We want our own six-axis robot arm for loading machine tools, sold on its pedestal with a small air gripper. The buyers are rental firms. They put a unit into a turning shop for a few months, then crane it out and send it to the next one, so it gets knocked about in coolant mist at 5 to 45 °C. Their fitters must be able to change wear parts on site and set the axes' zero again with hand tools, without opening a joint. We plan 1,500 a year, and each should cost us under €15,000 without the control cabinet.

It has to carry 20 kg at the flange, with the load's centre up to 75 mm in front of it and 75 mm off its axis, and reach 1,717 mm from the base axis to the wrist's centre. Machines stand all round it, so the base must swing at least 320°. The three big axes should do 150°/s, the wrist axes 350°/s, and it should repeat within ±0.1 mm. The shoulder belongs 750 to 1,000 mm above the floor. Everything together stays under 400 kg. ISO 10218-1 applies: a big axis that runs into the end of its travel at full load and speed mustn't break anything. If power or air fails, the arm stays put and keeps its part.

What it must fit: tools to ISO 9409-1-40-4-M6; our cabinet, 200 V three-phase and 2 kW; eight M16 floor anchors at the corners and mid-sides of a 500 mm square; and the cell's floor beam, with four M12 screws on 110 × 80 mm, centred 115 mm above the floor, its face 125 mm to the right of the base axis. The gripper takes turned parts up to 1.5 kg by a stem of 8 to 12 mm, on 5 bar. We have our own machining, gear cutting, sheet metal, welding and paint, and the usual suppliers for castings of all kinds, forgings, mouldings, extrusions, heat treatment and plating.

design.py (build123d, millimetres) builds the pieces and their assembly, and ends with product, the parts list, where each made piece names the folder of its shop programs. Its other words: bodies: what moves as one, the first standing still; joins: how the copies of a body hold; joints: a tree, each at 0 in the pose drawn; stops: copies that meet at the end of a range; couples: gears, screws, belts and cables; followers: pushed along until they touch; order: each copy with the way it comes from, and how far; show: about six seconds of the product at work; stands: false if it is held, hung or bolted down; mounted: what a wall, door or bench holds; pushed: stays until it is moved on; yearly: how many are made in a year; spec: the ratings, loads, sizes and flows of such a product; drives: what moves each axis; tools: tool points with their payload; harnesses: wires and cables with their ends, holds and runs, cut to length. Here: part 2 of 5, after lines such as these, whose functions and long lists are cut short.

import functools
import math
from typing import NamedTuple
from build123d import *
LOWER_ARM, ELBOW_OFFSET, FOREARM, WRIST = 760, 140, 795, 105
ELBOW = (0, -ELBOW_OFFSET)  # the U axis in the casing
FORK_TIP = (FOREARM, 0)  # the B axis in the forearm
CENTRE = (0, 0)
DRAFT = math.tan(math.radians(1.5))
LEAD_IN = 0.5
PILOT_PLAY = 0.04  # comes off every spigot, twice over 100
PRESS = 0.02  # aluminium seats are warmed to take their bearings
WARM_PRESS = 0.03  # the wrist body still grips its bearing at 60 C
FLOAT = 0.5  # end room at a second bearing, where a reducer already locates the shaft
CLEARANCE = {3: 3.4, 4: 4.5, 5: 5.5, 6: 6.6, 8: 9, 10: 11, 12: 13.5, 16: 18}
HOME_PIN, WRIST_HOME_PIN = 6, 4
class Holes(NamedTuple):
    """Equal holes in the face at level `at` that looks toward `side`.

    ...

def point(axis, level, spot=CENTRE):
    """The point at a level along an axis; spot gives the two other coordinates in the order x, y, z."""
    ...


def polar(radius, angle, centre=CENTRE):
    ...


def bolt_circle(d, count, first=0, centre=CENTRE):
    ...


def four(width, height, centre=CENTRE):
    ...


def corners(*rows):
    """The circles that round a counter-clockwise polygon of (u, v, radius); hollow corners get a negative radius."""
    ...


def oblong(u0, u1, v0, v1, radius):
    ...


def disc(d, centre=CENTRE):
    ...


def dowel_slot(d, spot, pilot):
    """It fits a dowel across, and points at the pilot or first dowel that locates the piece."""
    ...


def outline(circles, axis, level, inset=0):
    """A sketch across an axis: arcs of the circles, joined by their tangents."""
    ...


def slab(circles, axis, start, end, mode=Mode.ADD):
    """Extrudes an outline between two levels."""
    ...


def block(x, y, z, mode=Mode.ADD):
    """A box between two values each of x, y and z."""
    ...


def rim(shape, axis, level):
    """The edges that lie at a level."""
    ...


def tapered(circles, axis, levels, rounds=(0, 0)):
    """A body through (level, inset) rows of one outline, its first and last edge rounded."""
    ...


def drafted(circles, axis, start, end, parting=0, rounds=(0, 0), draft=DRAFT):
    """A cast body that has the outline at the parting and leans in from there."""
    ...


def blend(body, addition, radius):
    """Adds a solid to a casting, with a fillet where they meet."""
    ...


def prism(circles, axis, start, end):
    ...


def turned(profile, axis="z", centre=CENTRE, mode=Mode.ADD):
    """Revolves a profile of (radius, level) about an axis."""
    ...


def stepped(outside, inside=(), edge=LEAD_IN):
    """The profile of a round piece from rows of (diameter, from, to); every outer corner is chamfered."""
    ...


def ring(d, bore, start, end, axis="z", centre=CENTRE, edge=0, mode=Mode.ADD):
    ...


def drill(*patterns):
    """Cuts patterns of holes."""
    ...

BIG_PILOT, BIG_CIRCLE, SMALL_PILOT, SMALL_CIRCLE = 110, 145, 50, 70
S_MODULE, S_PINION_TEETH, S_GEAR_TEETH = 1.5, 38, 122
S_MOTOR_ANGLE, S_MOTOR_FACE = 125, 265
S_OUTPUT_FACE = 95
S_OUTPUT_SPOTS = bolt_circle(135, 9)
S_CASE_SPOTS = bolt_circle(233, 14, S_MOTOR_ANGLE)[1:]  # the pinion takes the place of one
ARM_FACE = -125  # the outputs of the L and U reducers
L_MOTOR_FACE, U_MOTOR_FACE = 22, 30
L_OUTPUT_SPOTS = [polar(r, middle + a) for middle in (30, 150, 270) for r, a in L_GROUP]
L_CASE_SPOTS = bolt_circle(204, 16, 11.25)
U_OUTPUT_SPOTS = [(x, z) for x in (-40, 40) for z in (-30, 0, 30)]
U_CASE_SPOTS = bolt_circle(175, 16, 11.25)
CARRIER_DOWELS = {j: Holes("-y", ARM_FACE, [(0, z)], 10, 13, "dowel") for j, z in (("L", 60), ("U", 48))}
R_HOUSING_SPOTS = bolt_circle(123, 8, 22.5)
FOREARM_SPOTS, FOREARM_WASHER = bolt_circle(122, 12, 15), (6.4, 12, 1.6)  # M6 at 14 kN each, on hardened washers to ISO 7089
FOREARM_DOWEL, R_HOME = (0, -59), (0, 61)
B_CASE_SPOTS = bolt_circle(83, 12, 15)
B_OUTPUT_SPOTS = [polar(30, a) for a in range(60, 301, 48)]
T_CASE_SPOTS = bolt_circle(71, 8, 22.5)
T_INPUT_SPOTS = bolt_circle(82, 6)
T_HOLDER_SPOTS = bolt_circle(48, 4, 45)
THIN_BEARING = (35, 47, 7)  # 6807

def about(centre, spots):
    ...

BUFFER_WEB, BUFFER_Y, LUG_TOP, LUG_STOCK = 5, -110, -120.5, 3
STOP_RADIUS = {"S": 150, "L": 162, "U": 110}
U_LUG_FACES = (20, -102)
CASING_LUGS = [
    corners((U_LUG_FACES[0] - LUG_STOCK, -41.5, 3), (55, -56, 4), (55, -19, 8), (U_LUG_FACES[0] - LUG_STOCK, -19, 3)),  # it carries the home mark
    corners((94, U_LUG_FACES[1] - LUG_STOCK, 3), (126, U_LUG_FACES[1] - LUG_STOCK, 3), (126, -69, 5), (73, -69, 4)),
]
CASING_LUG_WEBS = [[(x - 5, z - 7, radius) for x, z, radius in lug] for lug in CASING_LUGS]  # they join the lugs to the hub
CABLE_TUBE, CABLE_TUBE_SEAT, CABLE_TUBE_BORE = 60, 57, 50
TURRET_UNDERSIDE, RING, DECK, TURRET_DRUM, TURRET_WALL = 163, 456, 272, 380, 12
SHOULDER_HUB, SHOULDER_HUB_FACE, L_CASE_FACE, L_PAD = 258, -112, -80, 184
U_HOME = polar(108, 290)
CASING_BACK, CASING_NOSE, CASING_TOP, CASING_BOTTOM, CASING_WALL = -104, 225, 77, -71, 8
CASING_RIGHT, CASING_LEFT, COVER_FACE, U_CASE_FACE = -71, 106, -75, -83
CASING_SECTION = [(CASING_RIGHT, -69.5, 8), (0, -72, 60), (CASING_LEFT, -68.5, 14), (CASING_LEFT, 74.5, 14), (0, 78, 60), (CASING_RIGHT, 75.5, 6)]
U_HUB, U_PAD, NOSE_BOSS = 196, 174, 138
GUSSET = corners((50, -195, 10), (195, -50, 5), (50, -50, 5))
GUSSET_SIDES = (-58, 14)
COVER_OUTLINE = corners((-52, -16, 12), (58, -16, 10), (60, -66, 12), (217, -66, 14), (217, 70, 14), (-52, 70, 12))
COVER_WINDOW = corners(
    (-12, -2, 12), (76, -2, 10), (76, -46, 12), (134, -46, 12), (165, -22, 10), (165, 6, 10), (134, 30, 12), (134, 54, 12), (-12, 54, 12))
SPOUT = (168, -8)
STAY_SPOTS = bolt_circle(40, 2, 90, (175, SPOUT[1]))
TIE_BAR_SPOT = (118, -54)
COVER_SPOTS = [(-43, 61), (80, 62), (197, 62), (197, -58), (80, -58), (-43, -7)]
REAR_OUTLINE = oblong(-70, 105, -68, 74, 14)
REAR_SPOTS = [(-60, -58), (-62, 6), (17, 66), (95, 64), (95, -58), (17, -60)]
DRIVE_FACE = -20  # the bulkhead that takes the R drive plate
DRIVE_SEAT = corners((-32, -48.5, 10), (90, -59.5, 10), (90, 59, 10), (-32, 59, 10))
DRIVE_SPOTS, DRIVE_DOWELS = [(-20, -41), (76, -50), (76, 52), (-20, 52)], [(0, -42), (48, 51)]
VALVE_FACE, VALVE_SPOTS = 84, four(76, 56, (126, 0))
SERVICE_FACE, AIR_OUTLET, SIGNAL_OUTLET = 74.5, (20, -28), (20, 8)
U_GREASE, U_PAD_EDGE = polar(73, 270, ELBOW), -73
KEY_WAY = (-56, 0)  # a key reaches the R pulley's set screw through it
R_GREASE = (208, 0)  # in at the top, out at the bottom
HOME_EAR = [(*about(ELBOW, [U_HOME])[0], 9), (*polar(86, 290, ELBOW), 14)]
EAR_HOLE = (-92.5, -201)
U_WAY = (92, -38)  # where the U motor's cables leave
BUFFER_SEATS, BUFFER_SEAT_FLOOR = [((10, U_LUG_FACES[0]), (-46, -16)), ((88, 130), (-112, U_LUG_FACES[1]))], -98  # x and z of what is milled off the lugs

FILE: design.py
CASING_HOLES = {
    "U pilot": Holes("-y", U_CASE_FACE, [ELBOW], 160, 27, "seat"),
    "U case": Holes("-y", U_CASE_FACE, about(ELBOW, U_CASE_SPOTS), 8, 20, "tap"),
    "cover": Holes("-y", COVER_FACE, [(x, z) for x, z in COVER_SPOTS if x < SPOUT[0]], 5, 15, "tap through"),
    "gland cover": Holes("-y", COVER_FACE, [(x, z) for x, z in COVER_SPOTS if x > SPOUT[0]], 5, 9.5, "tap"),
    "ear": Holes("-y", -70, [EAR_HOLE], 9, 84),
    "side fixture": Holes("-y", GUSSET_SIDES[0], [(154, -78)], CLEARANCE[6], GUSSET_SIDES[1] - GUSSET_SIDES[0]),  # holds it on the mill
    "stay": Holes("-y", COVER_FACE, STAY_SPOTS, 5, 9.5, "tap"),
    "tie bar": Holes("-y", COVER_FACE, [TIE_BAR_SPOT], 5, CASING_RIGHT + CASING_WALL - COVER_FACE, "tap through"),
    "upper buffer": Holes("-x", U_LUG_FACES[0], [(BUFFER_Y, ELBOW[1] + STOP_RADIUS["U"])], 5, 13, "tap"),
    "lower buffer": Holes("-z", U_LUG_FACES[1], [(STOP_RADIUS["U"], BUFFER_Y)], 5, 13, "tap"),
    "U home": Holes("-y", U_CASE_FACE, about(ELBOW, [U_HOME]), HOME_PIN, 12, "dowel"),
    "drive dowels": Holes("-x", DRIVE_FACE, DRIVE_DOWELS, 8, 21, "ream"),  # the R housing's seat is bored from them
    "end fixture": Holes("-x", DRIVE_FACE, [(20, -42)], 8, 21),
    "R inlet": Holes("+z", CASING_TOP, [R_GREASE], 6, 22, "tap through"),
    "R outlet": Holes("-z", CASING_BOTTOM, [R_GREASE], 6, 16, "tap through"),
    "U motor pilot": Holes("+y", U_MOTOR_FACE, [ELBOW], BIG_PILOT, 7, "seat"),
    "U seal": Holes("+y", U_MOTOR_FACE - 7, [ELBOW], 55, 12, "seat"),
    "U input": Holes("+y", U_MOTOR_FACE - 19, [ELBOW], 46, 9, "recess"),
    "U motor": Holes("+y", U_MOTOR_FACE, bolt_circle(BIG_CIRCLE, 4, 45, ELBOW), 8, 16, "tap"),
    "U grease": Holes("+y", U_MOTOR_FACE, [U_GREASE], 10, 27, "tap"),
    "U way": Holes("+y", CASING_LEFT, [U_WAY], 36, 12, "recess"),
    "R housing": Holes("+x", CASING_NOSE, [CENTRE], 112, 96, "seat"),
    "R screws": Holes("+x", CASING_NOSE, R_HOUSING_SPOTS, 5, 12, "tap"),
    "rear cover": Holes("-x", CASING_BACK, REAR_SPOTS, 5, 10, "tap"),
    "drive plate": Holes("-x", DRIVE_FACE, DRIVE_SPOTS, 6, 12, "tap"),
    "key way": Holes("+z", CASING_TOP, [KEY_WAY], 10, CASING_WALL + 1, "tap through", 1),
    "valve plate": Holes("+z", VALVE_FACE, VALVE_SPOTS, 6, 10, "tap"),
    "outlet seats": Holes("+z", CASING_TOP + 1, [AIR_OUTLET, SIGNAL_OUTLET], 22, CASING_TOP + 1 - SERVICE_FACE, "recess"),
    "outlets": Holes("+z", SERVICE_FACE, [AIR_OUTLET, SIGNAL_OUTLET], 12, 7, "tap through", 1),
}


@functools.cache
def casing_body(stock=0):
    with BuildPart() as hub:
        add(drafted(disc(U_HUB, ELBOW), "y", U_CASE_FACE - stock, U_MOTOR_FACE - 8, 0, (0, 6)))
        blend(hub, drafted(GUSSET, "y", *GUSSET_SIDES, 0, (4, 4)), 5)
        blend(hub, drafted([(-68, -168, 24), (*EAR_HOLE, 11)], "y", -70, 12, 0, (3, 3)), 2)  # an ear for the hoist
    with BuildPart() as body:
        add(drafted(oblong(CASING_BACK - 5, CASING_NOSE - 3, CASING_BOTTOM, CASING_TOP, 4), "y", CASING_RIGHT - 10, CASING_LEFT + 10))
        slab(corners(*CASING_SECTION), "x", -150, 260, Mode.INTERSECT)
        split(bisect_by=Plane((140, CASING_LEFT, 0), z_dir=(-34, -82, 0)))
        add(drafted(COVER_OUTLINE, "y", COVER_FACE - stock, -60, -60))
        turned([(0, 215), (NOSE_BOSS / 2, 215), (NOSE_BOSS / 2, CASING_NOSE + 2), (0, CASING_NOSE + 5)], "x")
        add(hub.part)
        add(drafted(HOME_EAR, "y", U_CASE_FACE - stock, 0, U_CASE_FACE - 4, draft=-DRAFT))
        for shapes, top, root in ((CASING_LUGS, LUG_TOP, -50), (CASING_LUG_WEBS, U_CASE_FACE + 1, -52)):
            add([drafted(shape, "y", top, root, top, draft=-DRAFT) for shape in shapes])
        add(drafted(disc(U_PAD, ELBOW), "y", 10, U_MOTOR_FACE + 3))
        for x in sorted({x for x, _ in VALVE_SPOTS}):
            add(drafted(oblong(x - 11, x + 11, 60, VALVE_FACE + 3, 3), "y", -40, 40))
    return body.part


@functools.cache
def casing_room(reach=12):
    """The hollow for the R drive, open at the back, the nose and the right side"""
    with BuildPart() as room:
        inside = oblong(CASING_BACK - reach, 150, CASING_BOTTOM + CASING_WALL, CASING_TOP - CASING_WALL, 10)
        add(drafted(inside, "y", CASING_RIGHT + CASING_WALL, CASING_LEFT - CASING_WALL, 0, (5, 6)))
        split(bisect_by=Plane((138, CASING_LEFT - CASING_WALL, 0), z_dir=(-34, -82, 0)))
        turned([(0, 140), (61, 140), (61, 190), (53, 200), (53, CASING_NOSE + reach), (0, CASING_NOSE + reach + 3)], "x")
        add(drafted(disc(U_HUB, ELBOW), "y", -70, -47, -70, (0, 5)), mode=Mode.SUBTRACT)
        add(drafted(disc(170, ELBOW), "y", -60, 14, -60, (0, 5)), mode=Mode.SUBTRACT)
        add([drafted(shape, "y", -70, root, -70, (0, 2)) for shape, root in ((CASING_LUGS[0], -52), (CASING_LUG_WEBS[0], -55))], mode=Mode.SUBTRACT)
        for low, high in ((-80, -34), (44, 90)):
            add(drafted(oblong(DRIVE_FACE - 2, DRIVE_FACE + 19, low, high, 4), "y", -80, 110, draft=-DRAFT / 1.4), mode=Mode.SUBTRACT)
        for y, z in REAR_SPOTS:
            wall = (y, math.copysign(80, z)) if y == REAR_SPOTS[2][0] else (y + math.copysign(12, y), z)
            slab([(y, z, 6.5), (*wall, 12)], "x", CASING_BACK - reach - 1, CASING_BACK + 18, Mode.SUBTRACT)
        add(drafted(COVER_WINDOW, "y", COVER_FACE - reach, -55, -55))
        add(drafted(corners((96, -138, 8), (146, -88, 8), (146, -40, 8), (52, -40, 8), (60, -72, 8), (86, -100, 20)), "y", -48, 4, 0,
            (5, 3)))  # inside the gusset
    return room.part


def u_grease_room(reach=5):
    with BuildPart() as room:
        turned([(0, U_CASE_FACE - reach), (76, U_CASE_FACE - reach), (77.5, U_CASE_FACE - 3), (76.5, -59), (75, -1), (70, 4), (0, 4)], "y", ELBOW)
    return room.part


def make_casing():
    with BuildPart() as casing:
        add(casing_body())
        add([casing_room(), u_grease_room()], mode=Mode.SUBTRACT)
        block((CASING_BACK, CASING_NOSE), (-120, 120), (-260, VALVE_FACE), Mode.INTERSECT)
        block((-95, 95), (U_MOTOR_FACE, U_MOTOR_FACE + 4), (-240, U_PAD_EDGE), Mode.SUBTRACT)
        slab(DRIVE_SEAT, "x", DRIVE_FACE - 8, DRIVE_FACE, Mode.SUBTRACT)
        for face in BUFFER_SEATS:
            block(face[0], (LUG_TOP, BUFFER_SEAT_FLOOR), face[1], Mode.SUBTRACT)
        drill(*CASING_HOLES.values())
    return casing.part


# ================================================================ casing covers
COVER_TOP, COVER_WALL, COVER_SEAT, HUMP_TOP, SPOUT_FACE = -98, 4, -83, -134, -139
HUMP = corners((98, -62, 34), (214, -62, 34), (214, 67, 27), (158, 67, 27))
CONDUIT_HOLE = 44
COVER_SEAM = 0.1  # the cover parts through the conduit's hole, so that it goes round the laid harness


def screw_pockets(circles, spots, axis, face, seat_level, top, radius, mode=Mode.SUBTRACT):
    """Notches that run in from a cover's edge, one for each screw's head."""
    edge = outline(circles, axis, face).outer_wire()
    for spot in spots:
        here = point(axis, face, spot)
        out = (edge.closest_points(here)[0] - here).normalized() * 15
        beyond = [v for k, v in zip("xyz", here + out) if k != axis]
        add(tapered([(*spot, radius), (*beyond, radius + 2)], axis, [(seat_level, 0), (top, -abs(top - seat_level) * DRAFT * 1.4)]), mode=mode)


@functools.cache
def casing_cover_shape(inset=0, stock=0):
    """The outside, or with inset the room inside."""
    with BuildPart() as shape:
        add(tapered(COVER_OUTLINE, "y", [(COVER_FACE + 2, inset), (COVER_TOP + inset, inset + 1)], (0, 7 - inset)))
        add(tapered(HUMP, "y", [(COVER_TOP + 9, inset), (HUMP_TOP + inset, 14 + inset * 0.8)], (0, 11 - inset)))
        screw_pockets(COVER_OUTLINE, COVER_SPOTS, "y", COVER_FACE, COVER_FACE + 3 if inset else COVER_SEAT, HUMP_TOP - 2, 5.5 + inset)
        if not inset:
            add(drafted(disc(60, SPOUT), "y", COVER_TOP, SPOUT_FACE - stock, COVER_TOP))
            add(drafted(disc(24, (190, 33)), "y", COVER_TOP, HUMP_TOP - 3, COVER_TOP, (0, 2)))  # blind boss for a second conduit
    return shape.part


SPOUT_HOLE = Holes("-y", SPOUT_FACE, [SPOUT], CONDUIT_HOLE, 13, "seat")


def cover_holes(k):
    """Those behind the seam (-1) or before it (1)."""
    return Holes("+y", COVER_FACE, [(x, z) for x, z in COVER_SPOTS if k * (x - SPOUT[0]) > 0], CLEARANCE[5], COVER_FACE - COVER_SEAT)


def cover_part(k):
    with BuildPart() as cover:
        add(casing_cover_shape())
        add(casing_cover_shape(COVER_WALL), mode=Mode.SUBTRACT)
        drill(cover_holes(k), SPOUT_HOLE)
        block((SPOUT[0] + k * COVER_SEAM / 2, SPOUT[0] + k * 300), (SPOUT_FACE, COVER_FACE), (-100, 100), Mode.INTERSECT)
    return cover.part


def make_casing_cover():
    return cover_part(-1)


def make_gland_cover():
    return cover_part(1)


REAR_SEAT, REAR_CROWN, REAR_CURVE = CASING_BACK - 8, -123, 420
REAR_COVER_HOLES = Holes("+x", CASING_BACK, REAR_SPOTS, CLEARANCE[5], CASING_BACK - REAR_SEAT)


def rear_cover_shape(inset=0):
    with BuildPart() as shape:
        add(tapered(REAR_OUTLINE, "x", [(CASING_BACK + 2, inset), (REAR_CROWN - 5, inset + 1)]))
        slab(disc(2 * (REAR_CURVE - inset), (REAR_CROWN + REAR_CURVE, 3)), "y", -100, 130, Mode.INTERSECT)
        fillet(shape.faces().sort_by(Axis.X)[0].edges(), 6 - inset)
        screw_pockets(REAR_OUTLINE, REAR_SPOTS, "x", CASING_BACK, CASING_BACK + 3 if inset else REAR_SEAT, REAR_CROWN - 2, 5.5 + inset)
    return shape.part


def make_rear_cover():
    with BuildPart() as cover:
        add(rear_cover_shape())
        add(rear_cover_shape(COVER_WALL), mode=Mode.SUBTRACT)
        split(bisect_by=Plane.YZ.offset(CASING_BACK), keep=Keep.BOTTOM)
        drill(REAR_COVER_HOLES)
    return cover.part


# ================================================================ forearm
COLLAR, COLLAR_FACES, TUBE, TUBE_WALL = 136, (246, 257), 104, 9
COLLAR_THICK = COLLAR_FACES[1] - COLLAR_FACES[0]
FORK_ROOT, FORK_HALF, CHEEK_FACE, CHEEK_RECESS = 668, 46, 62, 53
FOREARM_OUTLINE = [(445, 0, 54), (FOREARM, 0, 54)]
FOREARM_MIDDLE = (FOREARM_OUTLINE[0][0] + FOREARM) / 2
FOREARM_COVER_SPOTS = [(FOREARM_MIDDLE + 91.5 * k, z) for k in range(-2, 3) for z in (-48, 48)]
BELT_PITCH, PULLEY_TEETH, B_PULLEY_TEETH = 5, 24, 26  # HTD 5M
B_BELT, T_BELT, PULLEY_Y = 480, 740, 66  # the T belt runs clear of the B encoder's end
B_MOTOR_X, T_MOTOR_X = (FOREARM - length / 2 + (PULLEY_TEETH + teeth) * BELT_PITCH / 4 for length, teeth in ((B_BELT, B_PULLEY_TEETH), (T_BELT, PULLEY_TEETH)))
B_HOME = (49.5, 0)  # under the left cover
PLATE_FACE, PLATE_THREAD, MOTOR_PLATE_SPOTS = 55, 10.5, four(32, 77)
FOREARM_WINDOW = oblong(416, 654, -33, 33, 8)
PLATE_POCKETS = {side: oblong(x - 39, x + 39, -44, 44, 7) for side, x in (("+y", B_MOTOR_X), ("-y", T_MOTOR_X))}
USER_SPOTS = four(18, 60, (332, 0))  # for a hose clamp
HEAD_GROOVE = (109, 6)  # root diameter and width, in front of the collar
FOREARM_HOLES = {
    "pilot": Holes("-x", COLLAR_FACES[0], [CENTRE], 90, 4, "seat"),
    "collar": Holes("-x", COLLAR_FACES[0], FOREARM_SPOTS, CLEARANCE[6], COLLAR_THICK),
    "dowel": Holes("-x", COLLAR_FACES[0], [FOREARM_DOWEL], 5, COLLAR_THICK, "ream"),
    "R home": Holes("-x", COLLAR_FACES[0], [R_HOME], WRIST_HOME_PIN, COLLAR_THICK, "ream"),
    "B home": Holes("+y", CHEEK_FACE, about(FORK_TIP, [B_HOME]), WRIST_HOME_PIN, CHEEK_FACE - FORK_HALF, "ream"),
    "left cover": Holes("+y", CHEEK_FACE, FOREARM_COVER_SPOTS, 4, 9.5, "tap"),
    "B flange": Holes("+y", CHEEK_FACE, [FORK_TIP], 90, CHEEK_FACE - CHEEK_RECESS, "seat"),
    "B bore": Holes("+y", CHEEK_RECESS, [FORK_TIP], 74, 8, "seat"),
    "B case": Holes("+y", CHEEK_RECESS, about(FORK_TIP, B_CASE_SPOTS), 3, 7, "tap through"),
    "B plate": Holes("+y", PLATE_FACE, about((B_MOTOR_X, 0), MOTOR_PLATE_SPOTS), 4, PLATE_THREAD, "tap through"),
    "right cover": Holes("-y", -CHEEK_FACE, FOREARM_COVER_SPOTS, 4, 9.5, "tap"),
    "T flange": Holes("-y", -CHEEK_FACE, [FORK_TIP], 90, CHEEK_FACE - CHEEK_RECESS, "seat"),
    "T bore": Holes("-y", -CHEEK_RECESS, [FORK_TIP], 74, 8, "seat"),
    "T housing": Holes("-y", -CHEEK_RECESS, about(FORK_TIP, T_INPUT_SPOTS), 4, 7, "tap through"),
    "user seats": Holes("-y", -54, USER_SPOTS, 9, 11, "recess"),
    "user": Holes("-y", -43, USER_SPOTS, 4, 6, "tap"),
    "T plate": Holes("-y", -PLATE_FACE, about((T_MOTOR_X, 0), MOTOR_PLATE_SPOTS), 4, PLATE_THREAD, "tap through"),
}


@functools.cache
def forearm_body():
    with BuildPart() as collar:
        ring(COLLAR, 0, 230, 270, "x")
        add(drafted(oblong(COLLAR_FACES[0] - 4, COLLAR_FACES[1] + 3.5, -90, 90, 3), "z", -70, 70), mode=Mode.INTERSECT)
    with BuildPart() as fork:
        slab(FOREARM_OUTLINE, "y", -80, 80)
        plan = [(380, -66), (870, -66), (870, -FORK_HALF), (FORK_ROOT, -FORK_HALF), (FORK_ROOT, FORK_HALF), (870, FORK_HALF), (870, 66), (380, 66)]
        add(drafted(corners(*[(x, y, 14 if x == FORK_ROOT else 3) for x, y in plan]), "z", -60, 60), mode=Mode.INTERSECT)
    with BuildPart() as body:
        ring(TUBE, 0, 248, 440, "x")
        blend(body, prism([(-34, 0, 23), (34, 0, 23)], "x", 248, 440), 20)  # the swelling along each side
        blend(body, fork.part, 6)
        add(collar.part)
    return body.part


@functools.cache
def forearm_room(reach=8):
    with BuildPart() as room:
        slab([(445, 0, 46), (651, -38, 8), (651, 38, 8)], "y", -60, 60)
        add(drafted(oblong(380, 680, -FORK_HALF, FORK_HALF, 3), "z", -50, 50), mode=Mode.INTERSECT)
        slab(FOREARM_WINDOW, "y", -CHEEK_FACE - reach - 5, CHEEK_FACE + reach + 5)
        ring(TUBE - 2 * TUBE_WALL, 0, COLLAR_FACES[0] - reach - 5, 440, "x")
        add(drafted(oblong(COLLAR_FACES[0] - reach, 700, -CHEEK_FACE - reach, CHEEK_FACE + reach, 3), "z", -50, 50), mode=Mode.INTERSECT)
    return room.part


def make_forearm():
    with BuildPart() as forearm:
        add(forearm_body())
        add(forearm_room(), mode=Mode.SUBTRACT)
        block((COLLAR_FACES[0], 230), (-80, 80), (-80, 80), Mode.SUBTRACT)
        ring(150, HEAD_GROOVE[0], COLLAR_FACES[1], COLLAR_FACES[1] + HEAD_GROOVE[1], "x", mode=Mode.SUBTRACT)
        for side, k in (("+y", 1), ("-y", -1)):
            block((370, 870), (k * CHEEK_FACE, k * 80), (-60, 60), Mode.SUBTRACT)
            slab(PLATE_POCKETS[side], "y", k * PLATE_FACE, k * CHEEK_FACE, Mode.SUBTRACT)
        drill(*FOREARM_HOLES.values())
    return forearm.part


FOREARM_COVER_SEAT, FOREARM_COVER_TOP, FOREARM_COVER_WALL = 70, 91, 4
FOREARM_COVER_HOLES = Holes("-y", CHEEK_FACE, FOREARM_COVER_SPOTS, CLEARANCE[4], FOREARM_COVER_SEAT - CHEEK_FACE)


def forearm_cover_shape(inset=0):
    with BuildPart() as shape:
        add(tapered(FOREARM_OUTLINE, "y", [(CHEEK_FACE - 2, inset), (FOREARM_COVER_TOP - inset, inset + 1)], (0, 18 - inset)))
        screw_pockets(FOREARM_OUTLINE, FOREARM_COVER_SPOTS, "y", CHEEK_FACE, CHEEK_FACE - 3 if inset else FOREARM_COVER_SEAT, FOREARM_COVER_TOP + 2,
            4.2 + inset)
    return shape.part


def make_forearm_cover():
    with BuildPart() as cover:
        add(forearm_cover_shape())
        add(forearm_cover_shape(FOREARM_COVER_WALL), mode=Mode.SUBTRACT)
        split(bisect_by=Plane.XZ.offset(-CHEEK_FACE), keep=Keep.BOTTOM)
        drill(FOREARM_COVER_HOLES)
    return cover.part


# ================================================================ wrist body
WRIST_HUB, WRIST_HALF, WRIST_NOSE, WRIST_FACE = 90, 44, 86, 68
B_OUTPUT_FACE, HOLDER_FACE = 26, 50
# Grease for B goes in at the reducer's cover, through its output to the mitre gears, and out at the wrist's back. T has two ports of its own.
GREASE_WAY, T_GREASE = 10, (57, 0)
B_SEAL, B_SEAL_Y = (35, 44, 6), -30  # inboard of the bearing; its lip runs on the hard anodised cross housing
WRIST_HOLES = {
    "B output": Holes("+y", WRIST_HALF, [CENTRE], 70, WRIST_HALF - B_OUTPUT_FACE, "seat"),
    "bearing": Holes("-y", -WRIST_HALF, [CENTRE], THIN_BEARING[1] - WARM_PRESS, THIN_BEARING[2], "seat"),
    "seal": Holes("-y", THIN_BEARING[2] - WRIST_HALF, [CENTRE], B_SEAL[1], B_SEAL_Y + WRIST_HALF - THIN_BEARING[2], "seat"),
    "gear room": Holes("-y", B_SEAL_Y, [CENTRE], 42, 51, "recess"),
    "grease way": Holes("+y", B_OUTPUT_FACE, [CENTRE], GREASE_WAY, 5),
    "heads": Holes("-y", -WRIST_HALF, B_OUTPUT_SPOTS, 10, 8, "recess"),
    "B screws": Holes("-y", 8 - WRIST_HALF, B_OUTPUT_SPOTS, CLEARANCE[5], WRIST_HALF - 8 + B_OUTPUT_FACE),
    "T pilot": Holes("+x", WRIST_FACE, [CENTRE], 60, WRIST_FACE - HOLDER_FACE, "seat"),
    "holder": Holes("+x", HOLDER_FACE, [CENTRE], 38, 45, "seat"),
    "holder screws": Holes("+x", HOLDER_FACE, T_HOLDER_SPOTS, 3, 6.5, "tap"),
    "T case": Holes("+x", WRIST_FACE, T_CASE_SPOTS, 4, 9, "tap"),
    "grease": Holes("-x", -WRIST_HUB / 2, [CENTRE], 6, 24.5, "tap through"),
    "T inlet": Holes("-z", -WRIST_NOSE / 2, [T_GREASE], 6, 13.5, "tap through"),
    "T outlet": Holes("+z", WRIST_NOSE / 2, [T_GREASE], 6, 13.5, "tap through"),
    "home": Holes("+y", WRIST_HALF, [B_HOME], WRIST_HOME_PIN, 6, "dowel"),
}


def wrist_blank():
    with BuildPart() as body:
        ring(WRIST_HUB, 0, -60, 60, "y")
        blend(body, prism(disc(WRIST_NOSE), "x", 0, 80), 8)
        add(drafted(oblong(-60, WRIST_FACE + 3, -WRIST_HALF - 3, WRIST_HALF + 3, 3), "z", -50, 50), mode=Mode.INTERSECT)
    return body.part


def make_wrist_body():
    with BuildPart() as wrist:
        add(wrist_blank())
        block((-60, WRIST_FACE), (-WRIST_HALF, WRIST_HALF), (-60, 60), Mode.INTERSECT)
        drill(*WRIST_HOLES.values())
    return wrist.part


# ================================================================ servomotors, bought
# Each stands with its flange on z = 0 and its shaft along +z; its sockets look toward +x.
BIG_FLANGE, BIG_BRAKE, BIG_ENCODER, BIG_SHAFT, BIG_SHAFT_END = 130, (122, 35), (80, 26), 24, 58
BIG_STATOR = {"S": 99, "L": 125, "U": 83}
BIG_FLANGE_HOLES = Holes("-z", -12, bolt_circle(BIG_CIRCLE, 4, 45), CLEARANCE[8], 12)
BIG_SHAFT_HOLE = Holes("+z", BIG_SHAFT_END, [CENTRE], 8, 19, "tap")
POWER_PLUG, ENCODER_PLUG = (23, 28, 66), (17, 21, 53)  # socket, shell, where the shell starts
PLUG_THREAD = 12
SMALL_FLANGE, SMALL_BRAKE, SMALL_ENCODER, SMALL_SHAFT, SMALL_SHAFT_END = 60, (58, 32), (52, 26), 14, 30
SMALL_STATOR = {"R": 86, "wrist": 62}
SMALL_FLANGE_HOLES = Holes("+z", 0, bolt_circle(SMALL_CIRCLE, 4, 45), CLEARANCE[5], 7)
SMALL_MOUTH = 36
R_TUBE = 35
KEYS = {24: (8, 7, 4), 14: (5, 5, 3), 10: (3, 3, 1.8), R_TUBE: (5, 3, 1.9)}  # DIN 6885 by shaft: width, height, depth in the shaft; the tube takes the low form
KEY_ROOM = 0.3


def key_outline(shaft, start, end):
    r = KEYS[shaft][0] / 2
    return [(0, start + r, r), (0, end - r, r)]


def key_levels(shaft):
    """The floor of a key's groove and the key's back, from the axis."""
    floor = shaft / 2 - KEYS[shaft][2]
    return floor, floor + KEYS[shaft][1]


def keyway(shaft, start, end):
    """Cuts a hub's keyway toward +x."""
    half = KEYS[shaft][0] / 2
    block((0, key_levels(shaft)[1] + KEY_ROOM), (-half, half), (start, end), Mode.SUBTRACT)


def make_big_stator(axis):
    length, half = BIG_STATOR[axis], BIG_FLANGE / 2
    with BuildPart() as stator:
        slab(oblong(-half, half, -half, half, 22), "z", -length, 0)
        with PolarLocations(77, 4, 45):
            with Locations((0, 0, BIG_FLANGE_HOLES.at)):
                Box(30, 70, length, align=(Align.CENTER, Align.CENTER, Align.MAX), mode=Mode.SUBTRACT)
        ring(spigot(BIG_PILOT), 0, -1, 6, edge=LEAD_IN)
        turned(stepped([(BIG_SHAFT + 0.1, -length, 14 - length), (65, 14 - length, -18), (BIG_SHAFT + 0.1, -18, 6)], edge=0), mode=Mode.SUBTRACT)
        drill(BIG_FLANGE_HOLES)
    return stator.part


def make_big_rotor(axis):
    length = BIG_STATOR[axis]
    with BuildPart() as rotor:
        shaft = BIG_SHAFT - PILOT_PLAY / 2
        turned(stepped([(12, -length - 55, -length), (shaft, -length, 15 - length), (64, 15 - length, -19), (shaft, -19, BIG_SHAFT_END)]))
        slab(key_outline(BIG_SHAFT, 16, 54), "x", *key_levels(BIG_SHAFT))
        drill(BIG_SHAFT_HOLE)
    return rotor.part


def motor_can(size, bore, socket, rounding):
    """A brake or an encoder with its round socket, from z = 0 backward."""
    with BuildPart() as can:
        ring(size[0], 0, -size[1], 0)
        fillet(rim(can, "z", -size[1]), rounding)
        ring(12.1, 0, -bore, 0, mode=Mode.SUBTRACT)
        turned(stepped([(socket[1], size[0] / 2 - 6, socket[2]), (socket[0], socket[2], socket[2] + PLUG_THREAD)]), "x", (0, -size[1] / 2))
    return can.part


def make_big_brake():
    return motor_can(BIG_BRAKE, BIG_BRAKE[1], POWER_PLUG, 3)


def make_big_encoder():
    return motor_can(BIG_ENCODER, 22, ENCODER_PLUG, 5)


def plug_outlet(plug):
    """Where the cable leaves an angled plug."""
    return plug[2] + 16 + plug[1] / 2, 1.3 * plug[1], 0


def make_angled_plug(plug):
    socket, shell, start = plug
    corner, reach, _ = plug_outlet(plug)
    with BuildPart() as angled:
        ring(shell, 0, start, corner + shell / 2, "x", edge=1.5)
        ring(shell - 5, 0, 0, reach, "y", (corner, 0), edge=1.5)
        ring(socket, 0, start, start + PLUG_THREAD, "x", mode=Mode.SUBTRACT)
    return angled.part


def make_small_stator(kind):
    length, half = SMALL_STATOR[kind], SMALL_FLANGE / 2
    with BuildPart() as stator:
        slab(oblong(-half, half, -half, half, 5), "z", -length, 0)
        with PolarLocations(40.5, 4, 45):
            with Locations((0, 0, -SMALL_FLANGE_HOLES.depth)):
                Box(20, 40, length, align=(Align.CENTER, Align.CENTER, Align.MAX), mode=Mode.SUBTRACT)
        ring(spigot(SMALL_PILOT), 0, -1, 3, edge=LEAD_IN)
        turned(stepped([(SMALL_SHAFT + 0.1, -length, 9 - length), (29, 9 - length, -11), (SMALL_SHAFT + 0.1, -11, 3)], edge=0), mode=Mode.SUBTRACT)
        drill(SMALL_FLANGE_HOLES)
    return stator.part


def make_small_rotor(kind):
    length = SMALL_STATOR[kind]
    with BuildPart() as rotor:
        shaft = SMALL_SHAFT - PILOT_PLAY / 2
        turned(stepped([(8, -length - 48, -length), (shaft, -length, 10 - length), (28, 10 - length, -12), (shaft, -12, SMALL_SHAFT_END)]))
        slab(key_outline(SMALL_SHAFT, 8, 28), "x", *key_levels(SMALL_SHAFT))
    return rotor.part


def small_can(size, bore, plug_width):
    """A brake or an encoder with its Micro-Fit socket, from z = 0 backward."""
    middle = -size[1] / 2
    with BuildPart() as can:
        ring(size[0], 0, -size[1], 0, edge=1)
        ring(8.1, 0, -bore, 0, mode=Mode.SUBTRACT)
        block((20, SMALL_MOUTH), (-plug_width / 2 - 1.5, plug_width / 2 + 1.5), (middle - 5.5, middle + 5.5))
        block((SMALL_MOUTH - 6.5, SMALL_MOUTH), (-plug_width / 2, plug_width / 2), (middle - 3.6, middle + 3.6), Mode.SUBTRACT)
    return can.part


def make_small_brake():
    return small_can(SMALL_BRAKE, SMALL_BRAKE[1], 10.2)


def make_small_encoder():
    return small_can(SMALL_ENCODER, 18, 13.2)


# ================================================================ reducers, bought
class Reducer(NamedTuple):
    """Rows of (diameter, from, to) along the joint's axis, outside and inside, for each of the three parts."""

    axis: str
    case: tuple
    output: tuple
    input: tuple
    case_holes: Holes
    output_holes: Holes
    race: tuple  # the case's ring between the two rows of the main bearing

def spigot(d):
    return d - PILOT_PLAY * (2 if d > 100 else 1)


def input_gear_rows(end):
    """It slips over the motor's shaft, and a screw through its middle holds it there."""
    head = BIG_SHAFT_END + INPUT_GEAR_GRIP
    return [(40, 8, 64), (28, 64, end)], [(BIG_SHAFT, 8, BIG_SHAFT_END), (CLEARANCE[8], BIG_SHAFT_END, head), (14, head, end)]


INPUT_GEAR_GRIP = 64
S_GEAR_FACES, S_GEAR_BORE, S_GEAR_SPOTS = (183, 197), 72, bolt_circle(84, 6)
R_OUTPUT_FACE, R_CASE_FACE, R_OUTPUT_SPOTS, R_CASE_SPOTS = 178, 162, bolt_circle(68, 12, 15), bolt_circle(102, 12, 15)
T_OUTPUT_FACE, T_OUTPUT_SPOTS = 93, [polar(20, a + k) for a in (180, 270, 360) for k in (-13, 13)]
R_HUB = (119, 135)  # where the input tube sits in the wave generator
R_GUARD, R_GUARD_BORE, R_GUARD_ENDS = 55, 51, (DRIVE_FACE - 3, 141)  # a standing tube round the input tube and its hub
T_GENERATOR_SEAT, END_WASHER = 74, (4.3, 14, 2)  # a screw and this washer clamp the T wave generator against its shaft's shoulder
REDUCERS = {
    "S": Reducer(
        "z",
        ([(199, 103, 139), (250, 139, TURRET_UNDERSIDE), (spigot(199), TURRET_UNDERSIDE, 173)], [(170.1, 103, 173)]),
        ([(spigot(170), S_OUTPUT_FACE, 173)], [(92, S_OUTPUT_FACE, 100), (71, 100, 150), (104.1, 150, 163.1), (96.1, 163.1, 173)]),
        ([(104, 150.1, 163), (96, 163, S_GEAR_FACES[0]), (spigot(S_GEAR_BORE), S_GEAR_FACES[0], 190)], [(64, 150.1, 190)]),
        Holes("-z", 139, S_CASE_SPOTS, CLEARANCE[10], 24),
        Holes("-z", S_OUTPUT_FACE, S_OUTPUT_SPOTS, 12, 24, "tap"),
        (156, 121, 155),
    ),
    "L": Reducer(
        "y",
        ([(186, -117, -103), (221, -103, L_CASE_FACE), (spigot(186), L_CASE_FACE, -45)], [(170.1, -117, -45)]),
        ([(spigot(170), ARM_FACE, -45)], [(28.1, ARM_FACE, -45)]),
        input_gear_rows(127),
        Holes("-y", -103, L_CASE_SPOTS, CLEARANCE[10], 23),
        Holes("-y", ARM_FACE, L_OUTPUT_SPOTS, 10, 20, "tap"),
        (158, -99, -63),
    ),
    "U": Reducer(
        "y",
        ([(160, -118, -105), (190, -105, U_CASE_FACE), (spigot(160), U_CASE_FACE, -60)], [(134.1, -118, -60)]),
        ([(spigot(134), ARM_FACE, -60)], [(28.1, ARM_FACE, -60)]),
        input_gear_rows(135),
        Holes("-y", -105, U_CASE_SPOTS, CLEARANCE[8], 22),
        Holes("-y", ARM_FACE, U_OUTPUT_SPOTS, 12, 20, "tap"),
        (122, -102, -76),
    ),
    "R": Reducer(
        "x",
        ([(R_GUARD_BORE - 0.3, 137, 141.5), (92, 141.5, 144), (110, 144, R_CASE_FACE), (spigot(92), R_CASE_FACE, 172)], [(38.1, 137, 145), (85.1, 145, 172)]),
        ([(85, 149, R_OUTPUT_FACE)], [(63.1, 149, 164), (38.1, 164, 170), (29, 170, 175), (50, 175, R_OUTPUT_FACE)]),
        ([(48, R_HUB[0], 136.9), (38, 136.9, 150), (63, 150, 160), (38, 160, 169.9)], [(R_TUBE, *R_HUB), (29, R_HUB[1], 169.9)]),
        Holes("-x", 144, R_CASE_SPOTS, CLEARANCE[4], 18),
        Holes("+x", R_OUTPUT_FACE, R_OUTPUT_SPOTS, 4, 10, "tap"),
        (77, 156, 164),
    ),
    "B": Reducer(
        "y",
        ([(spigot(74), 45, CHEEK_RECESS), (89.5, CHEEK_RECESS, 58.5), (70, 58.5, 64)], [(50.1, 45, 58), (60, 58, 59), (17.1, 59, 64)]),
        ([(spigot(70), B_OUTPUT_FACE, 44.9), (50, 44.9, 57.9)], [(GREASE_WAY, B_OUTPUT_FACE, 40), (44.1, 40, 57.9)]),
        ([(44, 44, 56), (17, 56, PULLEY_Y), (SMALL_SHAFT - PILOT_PLAY / 2, PULLEY_Y, 84)], []),
        Holes("+y", 58.5, B_CASE_SPOTS, CLEARANCE[3], 5.5),
        Holes("-y", B_OUTPUT_FACE, B_OUTPUT_SPOTS, 5, 10, "tap"),
        (47, 48, 54),
    ),
    "T": Reducer(
        "x",
        ([(spigot(60), 60, WRIST_FACE), (spigot(79), WRIST_FACE, 76), (60, 76, 90)], [(52.1, 60, 90)]),
        ([(52, 60, T_OUTPUT_FACE), (spigot(25), T_OUTPUT_FACE, 97)], [(30.1, 60, 81.5), (0, 81.5, 97)]),
        ([(30, 61, 81)], [(10, 61, T_GENERATOR_SEAT), (16, T_GENERATOR_SEAT, 81)]),
        Holes("+x", 76, T_CASE_SPOTS, CLEARANCE[4], 8),
        Holes("+x", T_OUTPUT_FACE, T_OUTPUT_SPOTS, 4, 10, "tap"),
        (46, 72, 79),
    ),
}
S_INPUT_HOLES = Holes("+z", S_GEAR_FACES[0], S_GEAR_SPOTS, 5, 13, "tap")
R_INPUT_HOLES = Holes("+z", 24, [(sum(R_HUB) / 2, 0)], 4, 7, "tap through")
B_INPUT_HOLES = Holes("+z", 56, bolt_circle(30, 3), 6, 12)  # the grease passes through them
B_GREASE = Holes("+y", 64, [(28, 0)], 6, 5, "tap through")
# Grease for R goes from the casing's top down a gallery in the R housing, through the reducer's case to its input side, over the teeth and through
# the wave generator, out through the output and grooves in the R shaft, and down to the casing's bottom
R_GALLERY = (0, 51)
R_CASE_WAYS = [Holes("+x", R_CASE_FACE, [R_GALLERY], 4, 17), Holes("+z", R_GALLERY[1] + 0.5, [(147.5, 0)], 3, 10)]
R_INPUT_WAYS, R_OUTPUT_WAYS = Holes("+x", 160, bolt_circle(50, 4, 45), 6, 10), Holes("+x", R_OUTPUT_FACE, bolt_circle(57, 12), 3, 14)


def make_reducer_case(joint):
    unit = REDUCERS[joint]
    bore, start, end = unit.race
    with BuildPart() as case:
        turned(stepped(*unit.case), unit.axis)
        ring(next(d for d, _, last in unit.case[1] if last > start) + 1, bore + 0.1, start + PILOT_PLAY, end - PILOT_PLAY, unit.axis)
        drill(unit.case_holes)
        if joint == "B":
            drill(B_GREASE)
        elif joint == "R":
            drill(*R_CASE_WAYS)
    return case.part


def make_reducer_output(joint):
    unit = REDUCERS[joint]
    with BuildPart() as output:
        turned(stepped(*unit.output), unit.axis)
        ring(2 * unit.race[0], *unit.race, unit.axis, mode=Mode.SUBTRACT)
        drill(unit.output_holes)
        if joint in CARRIER_DOWELS:
            drill(CARRIER_DOWELS[joint])
        elif joint == "R":
            drill(R_OUTPUT_WAYS)
    return output.part


def make_reducer_input(joint):
    """The fast part; all but that of R stand along z."""
    with BuildPart() as fast:
        turned(stepped(*REDUCERS[joint].input), "x" if joint == "R" else "z")
        if joint == "S":
            drill(S_INPUT_HOLES)
        elif joint == "R":
            drill(R_INPUT_HOLES, R_INPUT_WAYS)
            block(R_HUB, (0, key_levels(R_TUBE)[1] + KEY_ROOM), (-KEYS[R_TUBE][0] / 2, KEYS[R_TUBE][0] / 2), Mode.SUBTRACT)
        elif joint in "LU":
            keyway(BIG_SHAFT, 0, BIG_SHAFT_END)
        elif joint == "B":
            slab(key_outline(SMALL_SHAFT, 68, 82), "x", *key_levels(SMALL_SHAFT))
            drill(B_INPUT_HOLES)
        else:
            keyway(GEAR_BORE, 60, 82)
    return fast.part


# ================================================================ S drive
BACKLASH = 0.08
PINION_FACES = (S_MOTOR_FACE - S_GEAR_FACES[1] - 2, S_MOTOR_FACE - S_GEAR_FACES[0] + 2)
PINION_SHOULDER, PINION_WASHER = (BIG_SHAFT_END, BIG_SHAFT_END + 6), (8.4, 23, 4)  # DIN 6340
PINION = (
    [(40, 14, PINION_FACES[0]), (S_MODULE * (S_PINION_TEETH + 2), *PINION_FACES)],
    [(BIG_SHAFT, 14, BIG_SHAFT_END), (18, *PINION_SHOULDER), (25, PINION_SHOULDER[1], PINION_FACES[1])],
)
PINION_RELIEF = (BIG_SHAFT + 0.6, BIG_SHAFT_END - 2.2, BIG_SHAFT_END - 0.2)  # the grinding wheel runs out in it
CENTRE_GEAR = ([(S_MODULE * (S_GEAR_TEETH + 2), *S_GEAR_FACES)], [(S_GEAR_BORE, *S_GEAR_FACES)])
CENTRE_GEAR_HOLES = Holes("+z", S_GEAR_FACES[1], S_GEAR_SPOTS, CLEARANCE[5], S_GEAR_FACES[1] - S_GEAR_FACES[0])
CABLE_TUBE_ROWS = ([(CABLE_TUBE_SEAT + 4 * PRESS, 74, S_OUTPUT_FACE), (CABLE_TUBE, S_OUTPUT_FACE, 222)], [(CABLE_TUBE_BORE, 74, 222)])
BEAD_GROOVE, BUSH_NECK = (CABLE_TUBE_BORE + 1.2, 207, 211.1), (CABLE_TUBE_BORE - 0.1, 211, 222)
TUBE_BUSH = ([(CABLE_TUBE_BORE + 0.8, 208, 222), (CABLE_TUBE - 2, 222, 227)], [(39, 208, 227)])


def flank(module, teeth, backlash):
    """Radius and half angle of an involute tooth of 20 degrees, from root to tip."""
    pitch = module * teeth / 2
    base, root, tip = pitch * math.cos(math.radians(20)), pitch - 1.25 * module, pitch + module

    def involute(radius):
        angle = math.acos(min(base / radius, 1))
        return math.tan(angle) - angle

    half = (math.pi * module / 2 - backlash) / (2 * pitch) + involute(pitch)
    return [(r, math.degrees(half - involute(r))) for r in (root + (tip - root) * k / 4 for k in range(5))]


def cut_teeth(module, teeth, start, end):
    side, edges = flank(module, teeth, BACKLASH), []
    for k in range(teeth):
        middle = 360 * k / teeth
        rise, fall = ([point("z", start, polar(r, middle + sign * a)) for r, a in side[::2]] for sign in (-1, 1))
        following = point("z", start, polar(side[0][0], middle + 360 / teeth - side[0][1]))
        edges += [Edge.make_three_point_arc(*rise), Edge.make_line(rise[2], fall[2]), Edge.make_three_point_arc(*fall[::-1]),
            Edge.make_line(fall[0], following)]
    extrude(Face(Wire(edges)), end - start, dir=(0, 0, 1))


def make_s_pinion():
    (hub, teeth), (bore, shoulder, recess) = PINION
    with BuildPart() as pinion:
        turned(stepped([(hub[0], hub[1], teeth[2])]))
        cut_teeth(S_MODULE, S_PINION_TEETH, *PINION_FACES)
        drill(*[Holes("-z", start, [CENTRE], d, end - start, "seat") for d, start, end in (bore, shoulder)])
        drill(*[Holes("+z", end, [CENTRE], d, end - start, "seat") for d, start, end in (recess, shoulder)])
        ring(PINION_RELIEF[0], 0, *PINION_RELIEF[1:], mode=Mode.SUBTRACT)
        keyway(BIG_SHAFT, hub[1], teeth[2])
    return pinion.part


def make_s_centre_gear():
    with BuildPart() as gear:
        cut_teeth(S_MODULE, S_GEAR_TEETH, *S_GEAR_FACES)
        drill(Holes("-z", S_GEAR_FACES[0], [CENTRE], S_GEAR_BORE, CENTRE_GEAR_HOLES.depth, "seat"), CENTRE_GEAR_HOLES)
    return gear.part


def make_tube_bush():
    """It keeps the harness off the tube's edge; its bead snaps into the tube's groove."""
    with BuildPart() as bush:
        turned(stepped(*TUBE_BUSH))
        ring(CABLE_TUBE, *BUSH_NECK, mode=Mode.SUBTRACT)
    return bush.part


def make_cable_tube():
    with BuildPart() as tube:
        turned(stepped(*CABLE_TUBE_ROWS))
        ring(BEAD_GROOVE[0], 0, *BEAD_GROOVE[1:], mode=Mode.SUBTRACT)
    return tube.part


# ================================================================ belt drives
PULLEY_WIDTH, PULLEY_HUB, BELT_WIDTH, BELT_BACK = 19, 8, 9, 1.7
PITCH_LINE, GROOVE_RADIUS, GROOVE_DEPTH, GROOVE_FLARE, TIP_RADIUS = 0.57, 1.6, 2.16, 6, 0.48  # HTD 5M, the H5M groove of ISO 13050
R_PULLEY_TEETH, R_BELT_SPAN, R_TUBE_FLAT = 40, 61.2, 16.7  # a belt of 285
R_PULLEY_X, MOTOR_PULLEY, BELT_MIDDLE = -60, 4, 13  # the last two count from the motor's flange and from the hub's face
TENSION_TRAVEL = 4


def pulley_diameter(teeth):
    return round(teeth * BELT_PITCH / math.pi - 2 * PITCH_LINE, 2)


def pulley_rows(teeth, bore):
    tips = pulley_diameter(teeth)
    return [(round(tips + 6), 0, PULLEY_HUB), (tips, PULLEY_HUB, PULLEY_WIDTH)], [(bore, 0, PULLEY_WIDTH)]


def pulley_holes(teeth, bore):
    radius = max(pulley_rows(teeth, bore)[0])[0] / 2
    return Holes("+y", radius, [(0, PULLEY_HUB / 2)], 4, radius - bore / 2 + 0.5, "tap through")


def belt_groove(teeth):
    """The groove on +x: its round root, then on each side a flared flank, a tip radius and a corner outside the pulley."""
    tips, apart = pulley_diameter(teeth) / 2, GROOVE_RADIUS + TIP_RADIUS
    root = tips - GROOVE_DEPTH + GROOVE_RADIUS
    along, across = polar(root, -GROOVE_FLARE)
    flank_length = math.sqrt((tips - TIP_RADIUS + 0.01) ** 2 - (across + apart) ** 2) - along  # the tip radius runs out just over the blank
    u, v = polar(flank_length, GROOVE_FLARE, polar(apart, 90 + GROOVE_FLARE, (root, 0)))
    out, side = polar(tips + 2, 180 / teeth - 0.2)
    return [(root, 0, GROOVE_RADIUS), (u, -v, -TIP_RADIUS), (out, -side, 1.98), (out, side, 1.98), (u, v, -TIP_RADIUS)]


def pulley(teeth, bore):
    """Its hub takes the set screw and is its one flange: the two pulleys of a belt face opposite ways."""
    groove = prism(belt_groove(teeth), "z", PULLEY_HUB, PULLEY_WIDTH)
    with BuildPart() as wheel:
        turned(stepped(*pulley_rows(teeth, bore)))
        with PolarLocations(0, teeth):
            add(groove, mode=Mode.SUBTRACT)
        drill(pulley_holes(teeth, bore))
        keyway(bore, 0, PULLEY_WIDTH)
    return wheel.part


def make_pulley():
    return pulley(PULLEY_TEETH, SMALL_SHAFT)


def make_b_pulley():
    return pulley(B_PULLEY_TEETH, SMALL_SHAFT)


def make_r_pulley():
    return pulley(R_PULLEY_TEETH, R_TUBE)


def make_belt(span, teeth=PULLEY_TEETH):
    """Its back, from the driven pulley at the origin to the motor's on +x; the teeth are left off"""
    wheels = [(0, 0, pulley_diameter(teeth) / 2), (span, 0, pulley_diameter(PULLEY_TEETH) / 2)]
    with BuildPart() as belt:
        slab([(u, v, r + BELT_BACK) for u, v, r in wheels], "z", -BELT_WIDTH / 2, BELT_WIDTH / 2)
        slab(wheels, "z", -BELT_WIDTH, BELT_WIDTH, Mode.SUBTRACT)
    return belt.part


def slot(spot, width):
    return [(spot[0] - TENSION_TRAVEL / 2, spot[1], width / 2), (spot[0] + TENSION_TRAVEL / 2, spot[1], width / 2)]


MOTOR_PLATE_THICK, MOTOR_PLATE_OUTLINE = 5, oblong(-33, 33, -43.5, 43.5, 7)
MOTOR_PLATE_SLOTS = [slot(spot, CLEARANCE[4]) for spot in MOTOR_PLATE_SPOTS]
MOTOR_PLATE_PILOT = Holes("-z", 0, [CENTRE], SMALL_PILOT, MOTOR_PLATE_THICK, "seat")
MOTOR_PLATE_HOLES = Holes("-z", 0, SMALL_FLANGE_HOLES.spots, 5, MOTOR_PLATE_THICK, "tap through")


def make_motor_plate():
    with BuildPart() as plate:
        slab(MOTOR_PLATE_OUTLINE, "z", 0, MOTOR_PLATE_THICK)
        for opening in MOTOR_PLATE_SLOTS:
            slab(opening, "z", 0, MOTOR_PLATE_THICK, Mode.SUBTRACT)
        drill(MOTOR_PLATE_PILOT, MOTOR_PLATE_HOLES)
    return plate.part


# ================================================================ R drive
# Each thin bearing has one ring pressed home on the bench; the other slides, since the reducer locates the shaft.
R_BEARING, R_BEARING_X, R_SEAL, R_SEAL_X = (80, 100, 10), 216, (85, 100, 9), 226.5  # 6816
R_HOUSING = ([(spigot(112), R_CASE_FACE, CASING_NOSE), (136, CASING_NOSE, 236)], [(92, R_CASE_FACE, R_BEARING_X), (R_BEARING[1] - PRESS, R_BEARING_X, 236)])
R_HOUSING_HOLES = {
    "reducer": Holes("-x", R_CASE_FACE, R_CASE_SPOTS, 4, 9, "tap"),
    "heads": Holes("+x", 236, R_HOUSING_SPOTS, 9.5, 5.5, "recess"),
    "screws": Holes("+x", 230.5, R_HOUSING_SPOTS, CLEARANCE[5], 5.5),
    "home": Holes("+x", 236, [R_HOME], WRIST_HOME_PIN, 6, "dowel"),
    "gallery": Holes("-x", R_CASE_FACE, [R_GALLERY], 4, R_GREASE[0] - R_CASE_FACE + 2, "blind"),
    "inlet": Holes("+z", 56, [R_GREASE], 3, 4.2),
    "outlet": Holes("-z", -56, [R_GREASE], 4, 10.5),
}
R_FLANGE, R_SHAFT_END, R_SHAFT_GRIP = 9, COLLAR_FACES[0] + 3, 42
R_SHAFT = (
    [(spigot(50), 175.5, R_OUTPUT_FACE), (78, R_OUTPUT_FACE, 215), (R_BEARING[0] - PILOT_PLAY / 2, 215, R_SEAL_X),
        (R_SEAL[0], R_SEAL_X, COLLAR_FACES[0] - R_FLANGE), (COLLAR, COLLAR_FACES[0] - R_FLANGE, COLLAR_FACES[0]), (spigot(90), COLLAR_FACES[0], R_SHAFT_END)],
    [(25.1, 175.5, 215), (48, 215, R_SHAFT_END)],
)
R_SHAFT_HOLES = {
    "screws": Holes("-x", R_OUTPUT_FACE, R_OUTPUT_SPOTS, CLEARANCE[4], R_SHAFT_GRIP),
    "heads": Holes("+x", R_SHAFT_END, R_OUTPUT_SPOTS, 8, R_SHAFT_END - R_OUTPUT_FACE - R_SHAFT_GRIP, "recess"),
    "forearm": Holes("+x", COLLAR_FACES[0], FOREARM_SPOTS, 6, R_FLANGE, "tap through"),
    "dowel": Holes("+x", COLLAR_FACES[0], [FOREARM_DOWEL], 5, R_FLANGE, "ream"),
    "home": Holes("+x", COLLAR_FACES[0], [R_HOME], WRIST_HOME_PIN, R_FLANGE, "ream"),
}
R_GROOVES, R_GROOVE, R_GROOVE_FLOOR = list(zip(R_OUTPUT_WAYS.spots[::3], bolt_circle(86, 4))), 5, R_OUTPUT_FACE + 2  # for the grease, in the shaft's face
INPUT_BEARING = (DRIVE_FACE - 1.5 - THIN_BEARING[2], DRIVE_FACE - 1.5)
INPUT_TUBE = (
    [(spigot(R_TUBE), R_PULLEY_X - 1, INPUT_BEARING[0] - 2), (R_TUBE + PRESS / 2, INPUT_BEARING[0] - 2, INPUT_BEARING[1]), (38, INPUT_BEARING[1], R_HUB[0]),
        (spigot(R_TUBE), R_HUB[0], R_HUB[1] - 0.5)],
    [(29, R_PULLEY_X - 1, R_HUB[1] - 0.5)],
)
INPUT_TUBE_FLATS, FLAT_WIDTH = (R_PULLEY_X + PULLEY_HUB / 2, sum(R_HUB) / 2), 8
TUBE_KEY_MIDDLES, TUBE_KEY = (R_PULLEY_X + PULLEY_WIDTH / 2, sum(R_HUB) / 2), 12
INPUT_TUBE_KEYS = [[(x, z, r) for z, x, r in key_outline(R_TUBE, middle - TUBE_KEY / 2, middle + TUBE_KEY / 2)] for middle in TUBE_KEY_MIDDLES]
GUIDE_TUBE, GUIDE_WALL, GUIDE_ENDS = 25, 1.5, (-64, 384)
DRIVE_PLATE_BACK = DRIVE_FACE - 10
R_MOTOR = (R_BELT_SPAN, 0)
# A fork round the motor, whose plate slides on its back; the four screws that lock it lie outside the belt.
DRIVE_PLATE_OUTLINE = corners(
    (-30, -47.5, 9), (88, -58, 9), (88, -33, 3), (27.5, -33, 5.5), (27.5, 33, 5.5), (88, 33, 3), (88, 58, 9), (-30, 58, 9),
    (-30, 42, 5.5), (-57, 42, 13), (-57, 11, 13), (-30, 11, 5.5),
)
PLATE_WAY, LEAD_HOLE = (-42, 26.5), GUIDE_TUBE - 2 * GUIDE_WALL  # a grommet holds the wrist's harness here; its plugs pass the hole
GUARD_GROOVE = (R_GUARD_BORE + 9.9, R_GUARD_BORE - 0.1)  # it leaves a collar, on which the guard is bonded
DRIVE_PLATE_SLOT = dowel_slot(CASING_HOLES["drive dowels"].d, DRIVE_DOWELS[1], DRIVE_DOWELS[0])  # the first dowel locates the plate, the second clocks it
DRIVE_PLATE_HOLES = {
    "bearing": Holes("+x", DRIVE_FACE, [CENTRE], THIN_BEARING[1] + PILOT_PLAY / 2, 10, "seat"),
    "screws": Holes("+x", DRIVE_FACE, DRIVE_SPOTS, CLEARANCE[6], 10),
    "dowels": Holes("+x", DRIVE_FACE, DRIVE_DOWELS[:1], 8, 10, "ream"),
    "motor plate": Holes("-x", DRIVE_PLATE_BACK, about(R_MOTOR, MOTOR_PLATE_SPOTS), 4, 10, "tap through"),
    "grommet": Holes("+x", DRIVE_FACE, [PLATE_WAY], LEAD_HOLE, 10, "recess"),
}


def round_piece(rows, axis, *patterns):
    with BuildPart() as piece:
        turned(stepped(*rows), axis)
        drill(*patterns)
    return piece.part


def make_r_housing():
    return round_piece(R_HOUSING, "x", *R_HOUSING_HOLES.values())


def make_r_shaft():
    with BuildPart() as shaft:
        add(round_piece(R_SHAFT, "x", *R_SHAFT_HOLES.values()))
        for ends in R_GROOVES:
            slab([(*spot, R_GROOVE / 2) for spot in ends], "x", R_OUTPUT_FACE, R_GROOVE_FLOOR, Mode.SUBTRACT)
    return shaft.part


def make_r_input_tube():
    with BuildPart() as tube:
        turned(stepped(*INPUT_TUBE), "x")
        for x in INPUT_TUBE_FLATS:
            block((x - FLAT_WIDTH / 2, x + FLAT_WIDTH / 2), (-10, 10), (R_TUBE_FLAT, R_TUBE), Mode.SUBTRACT)
        for key in INPUT_TUBE_KEYS:
            slab(key, "y", key_levels(R_TUBE)[0], R_TUBE / 2, Mode.SUBTRACT)
    return tube.part


def make_guide_tube():
    with BuildPart() as tube:
        ring(GUIDE_TUBE, GUIDE_TUBE - 2 * GUIDE_WALL, *GUIDE_ENDS, "x")
    return tube.part


def make_r_guard():
    with BuildPart() as guard:
        ring(R_GUARD, R_GUARD_BORE, *R_GUARD_ENDS, "x")
    return guard.part


def make_r_drive_plate():
    with BuildPart() as plate:
        slab(DRIVE_PLATE_OUTLINE, "x", DRIVE_PLATE_BACK, DRIVE_FACE)
        ring(*GUARD_GROOVE, R_GUARD_ENDS[0], DRIVE_FACE, "x", mode=Mode.SUBTRACT)
        slab(DRIVE_PLATE_SLOT, "x", DRIVE_PLATE_BACK, DRIVE_FACE, Mode.SUBTRACT)
        drill(*DRIVE_PLATE_HOLES.values())
    return plate.part


# ================================================================ T drive
# These pieces stand along z, which counts from the wrist's centre, where the mitre gears' cones meet.
MITRE_MODULE, MITRE_TEETH, MITRE_FACE, MITRE_BACK, GEAR_BORE = 1.5, 20, 6, 28, 10
MITRE_HOLES = Holes("+y", 12, [(0, 23.5)], 4, 7.5, "tap through")
GEAR_BEARING, CIRCLIP = (15, 28, 7), (29.4, 1.2)  # 6902, sealed; DIN 472 groove and thickness
GEAR_BEARING_LAND = 19.2
CROSS_SEAL, CROSS_SEAL_SEAT = (15, 24, 5), (MITRE_BACK + 0.5, MITRE_BACK + 5.5)  # it keeps the gears' grease from the belt
CROSS_BEARINGS, T_BEARINGS = (35, 47), (32, 44)
# A shim under each cartridge's flange sets its gear. Shims are cut in thicknesses of 0.1 to 0.9, in steps of 0.05,
# and picked for a centred contact pattern and 0.05 to 0.12 of backlash.
SHIM, SHIM_PLAY = 0.5, 0.4
CROSS_HOUSING = (
    [(THIN_BEARING[0] - PILOT_PLAY / 2, CROSS_SEAL_SEAT[0], WRIST_HALF + FLOAT), (38, WRIST_HALF + FLOAT, 46), (spigot(74), 46, CHEEK_RECESS + SHIM),
        (89.5, CHEEK_RECESS + SHIM, 57.5)],
    [(CROSS_SEAL[1], *CROSS_SEAL_SEAT), (22, CROSS_SEAL_SEAT[1], CROSS_BEARINGS[0]), (GEAR_BEARING[1] - PRESS / 2, CROSS_BEARINGS[0], 57.5)],
)
CROSS_HOUSING_HOLES = Holes("+z", 57.5, T_INPUT_SPOTS, CLEARANCE[4], 4)
T_HOLDER = ([(spigot(38), 30, HOLDER_FACE + SHIM), (58, HOLDER_FACE + SHIM, 55)], [(24, 30, 32), (GEAR_BEARING[1] - PRESS / 2, 32, 55)])
T_HOLDER_HOLES = Holes("+z", 55, T_HOLDER_SPOTS, CLEARANCE[3], 4.5)
GEAR_KEY, PULLEY_KEY, GENERATOR_KEY = (16, 26), (69, 81), (62.5, 72.5)


def gear_shaft_rows(bearings, shoulder, end_d, end):
    journal, collar = GEAR_BEARING[0] + PRESS / 2, (bearings[0] + GEAR_BEARING[2], bearings[1])
    return [(GEAR_BORE - PILOT_PLAY / 2, 13, MITRE_BACK), (journal, MITRE_BACK, collar[0]), (18, *collar), (journal, collar[1], shoulder),
        (end_d - PILOT_PLAY / 2, shoulder, end)], []


CROSS_SHAFT, CROSS_SHAFT_KEYS = gear_shaft_rows(CROSS_BEARINGS, PULLEY_Y, SMALL_SHAFT, 84), [(GEAR_BORE, *GEAR_KEY), (SMALL_SHAFT, *PULLEY_KEY)]
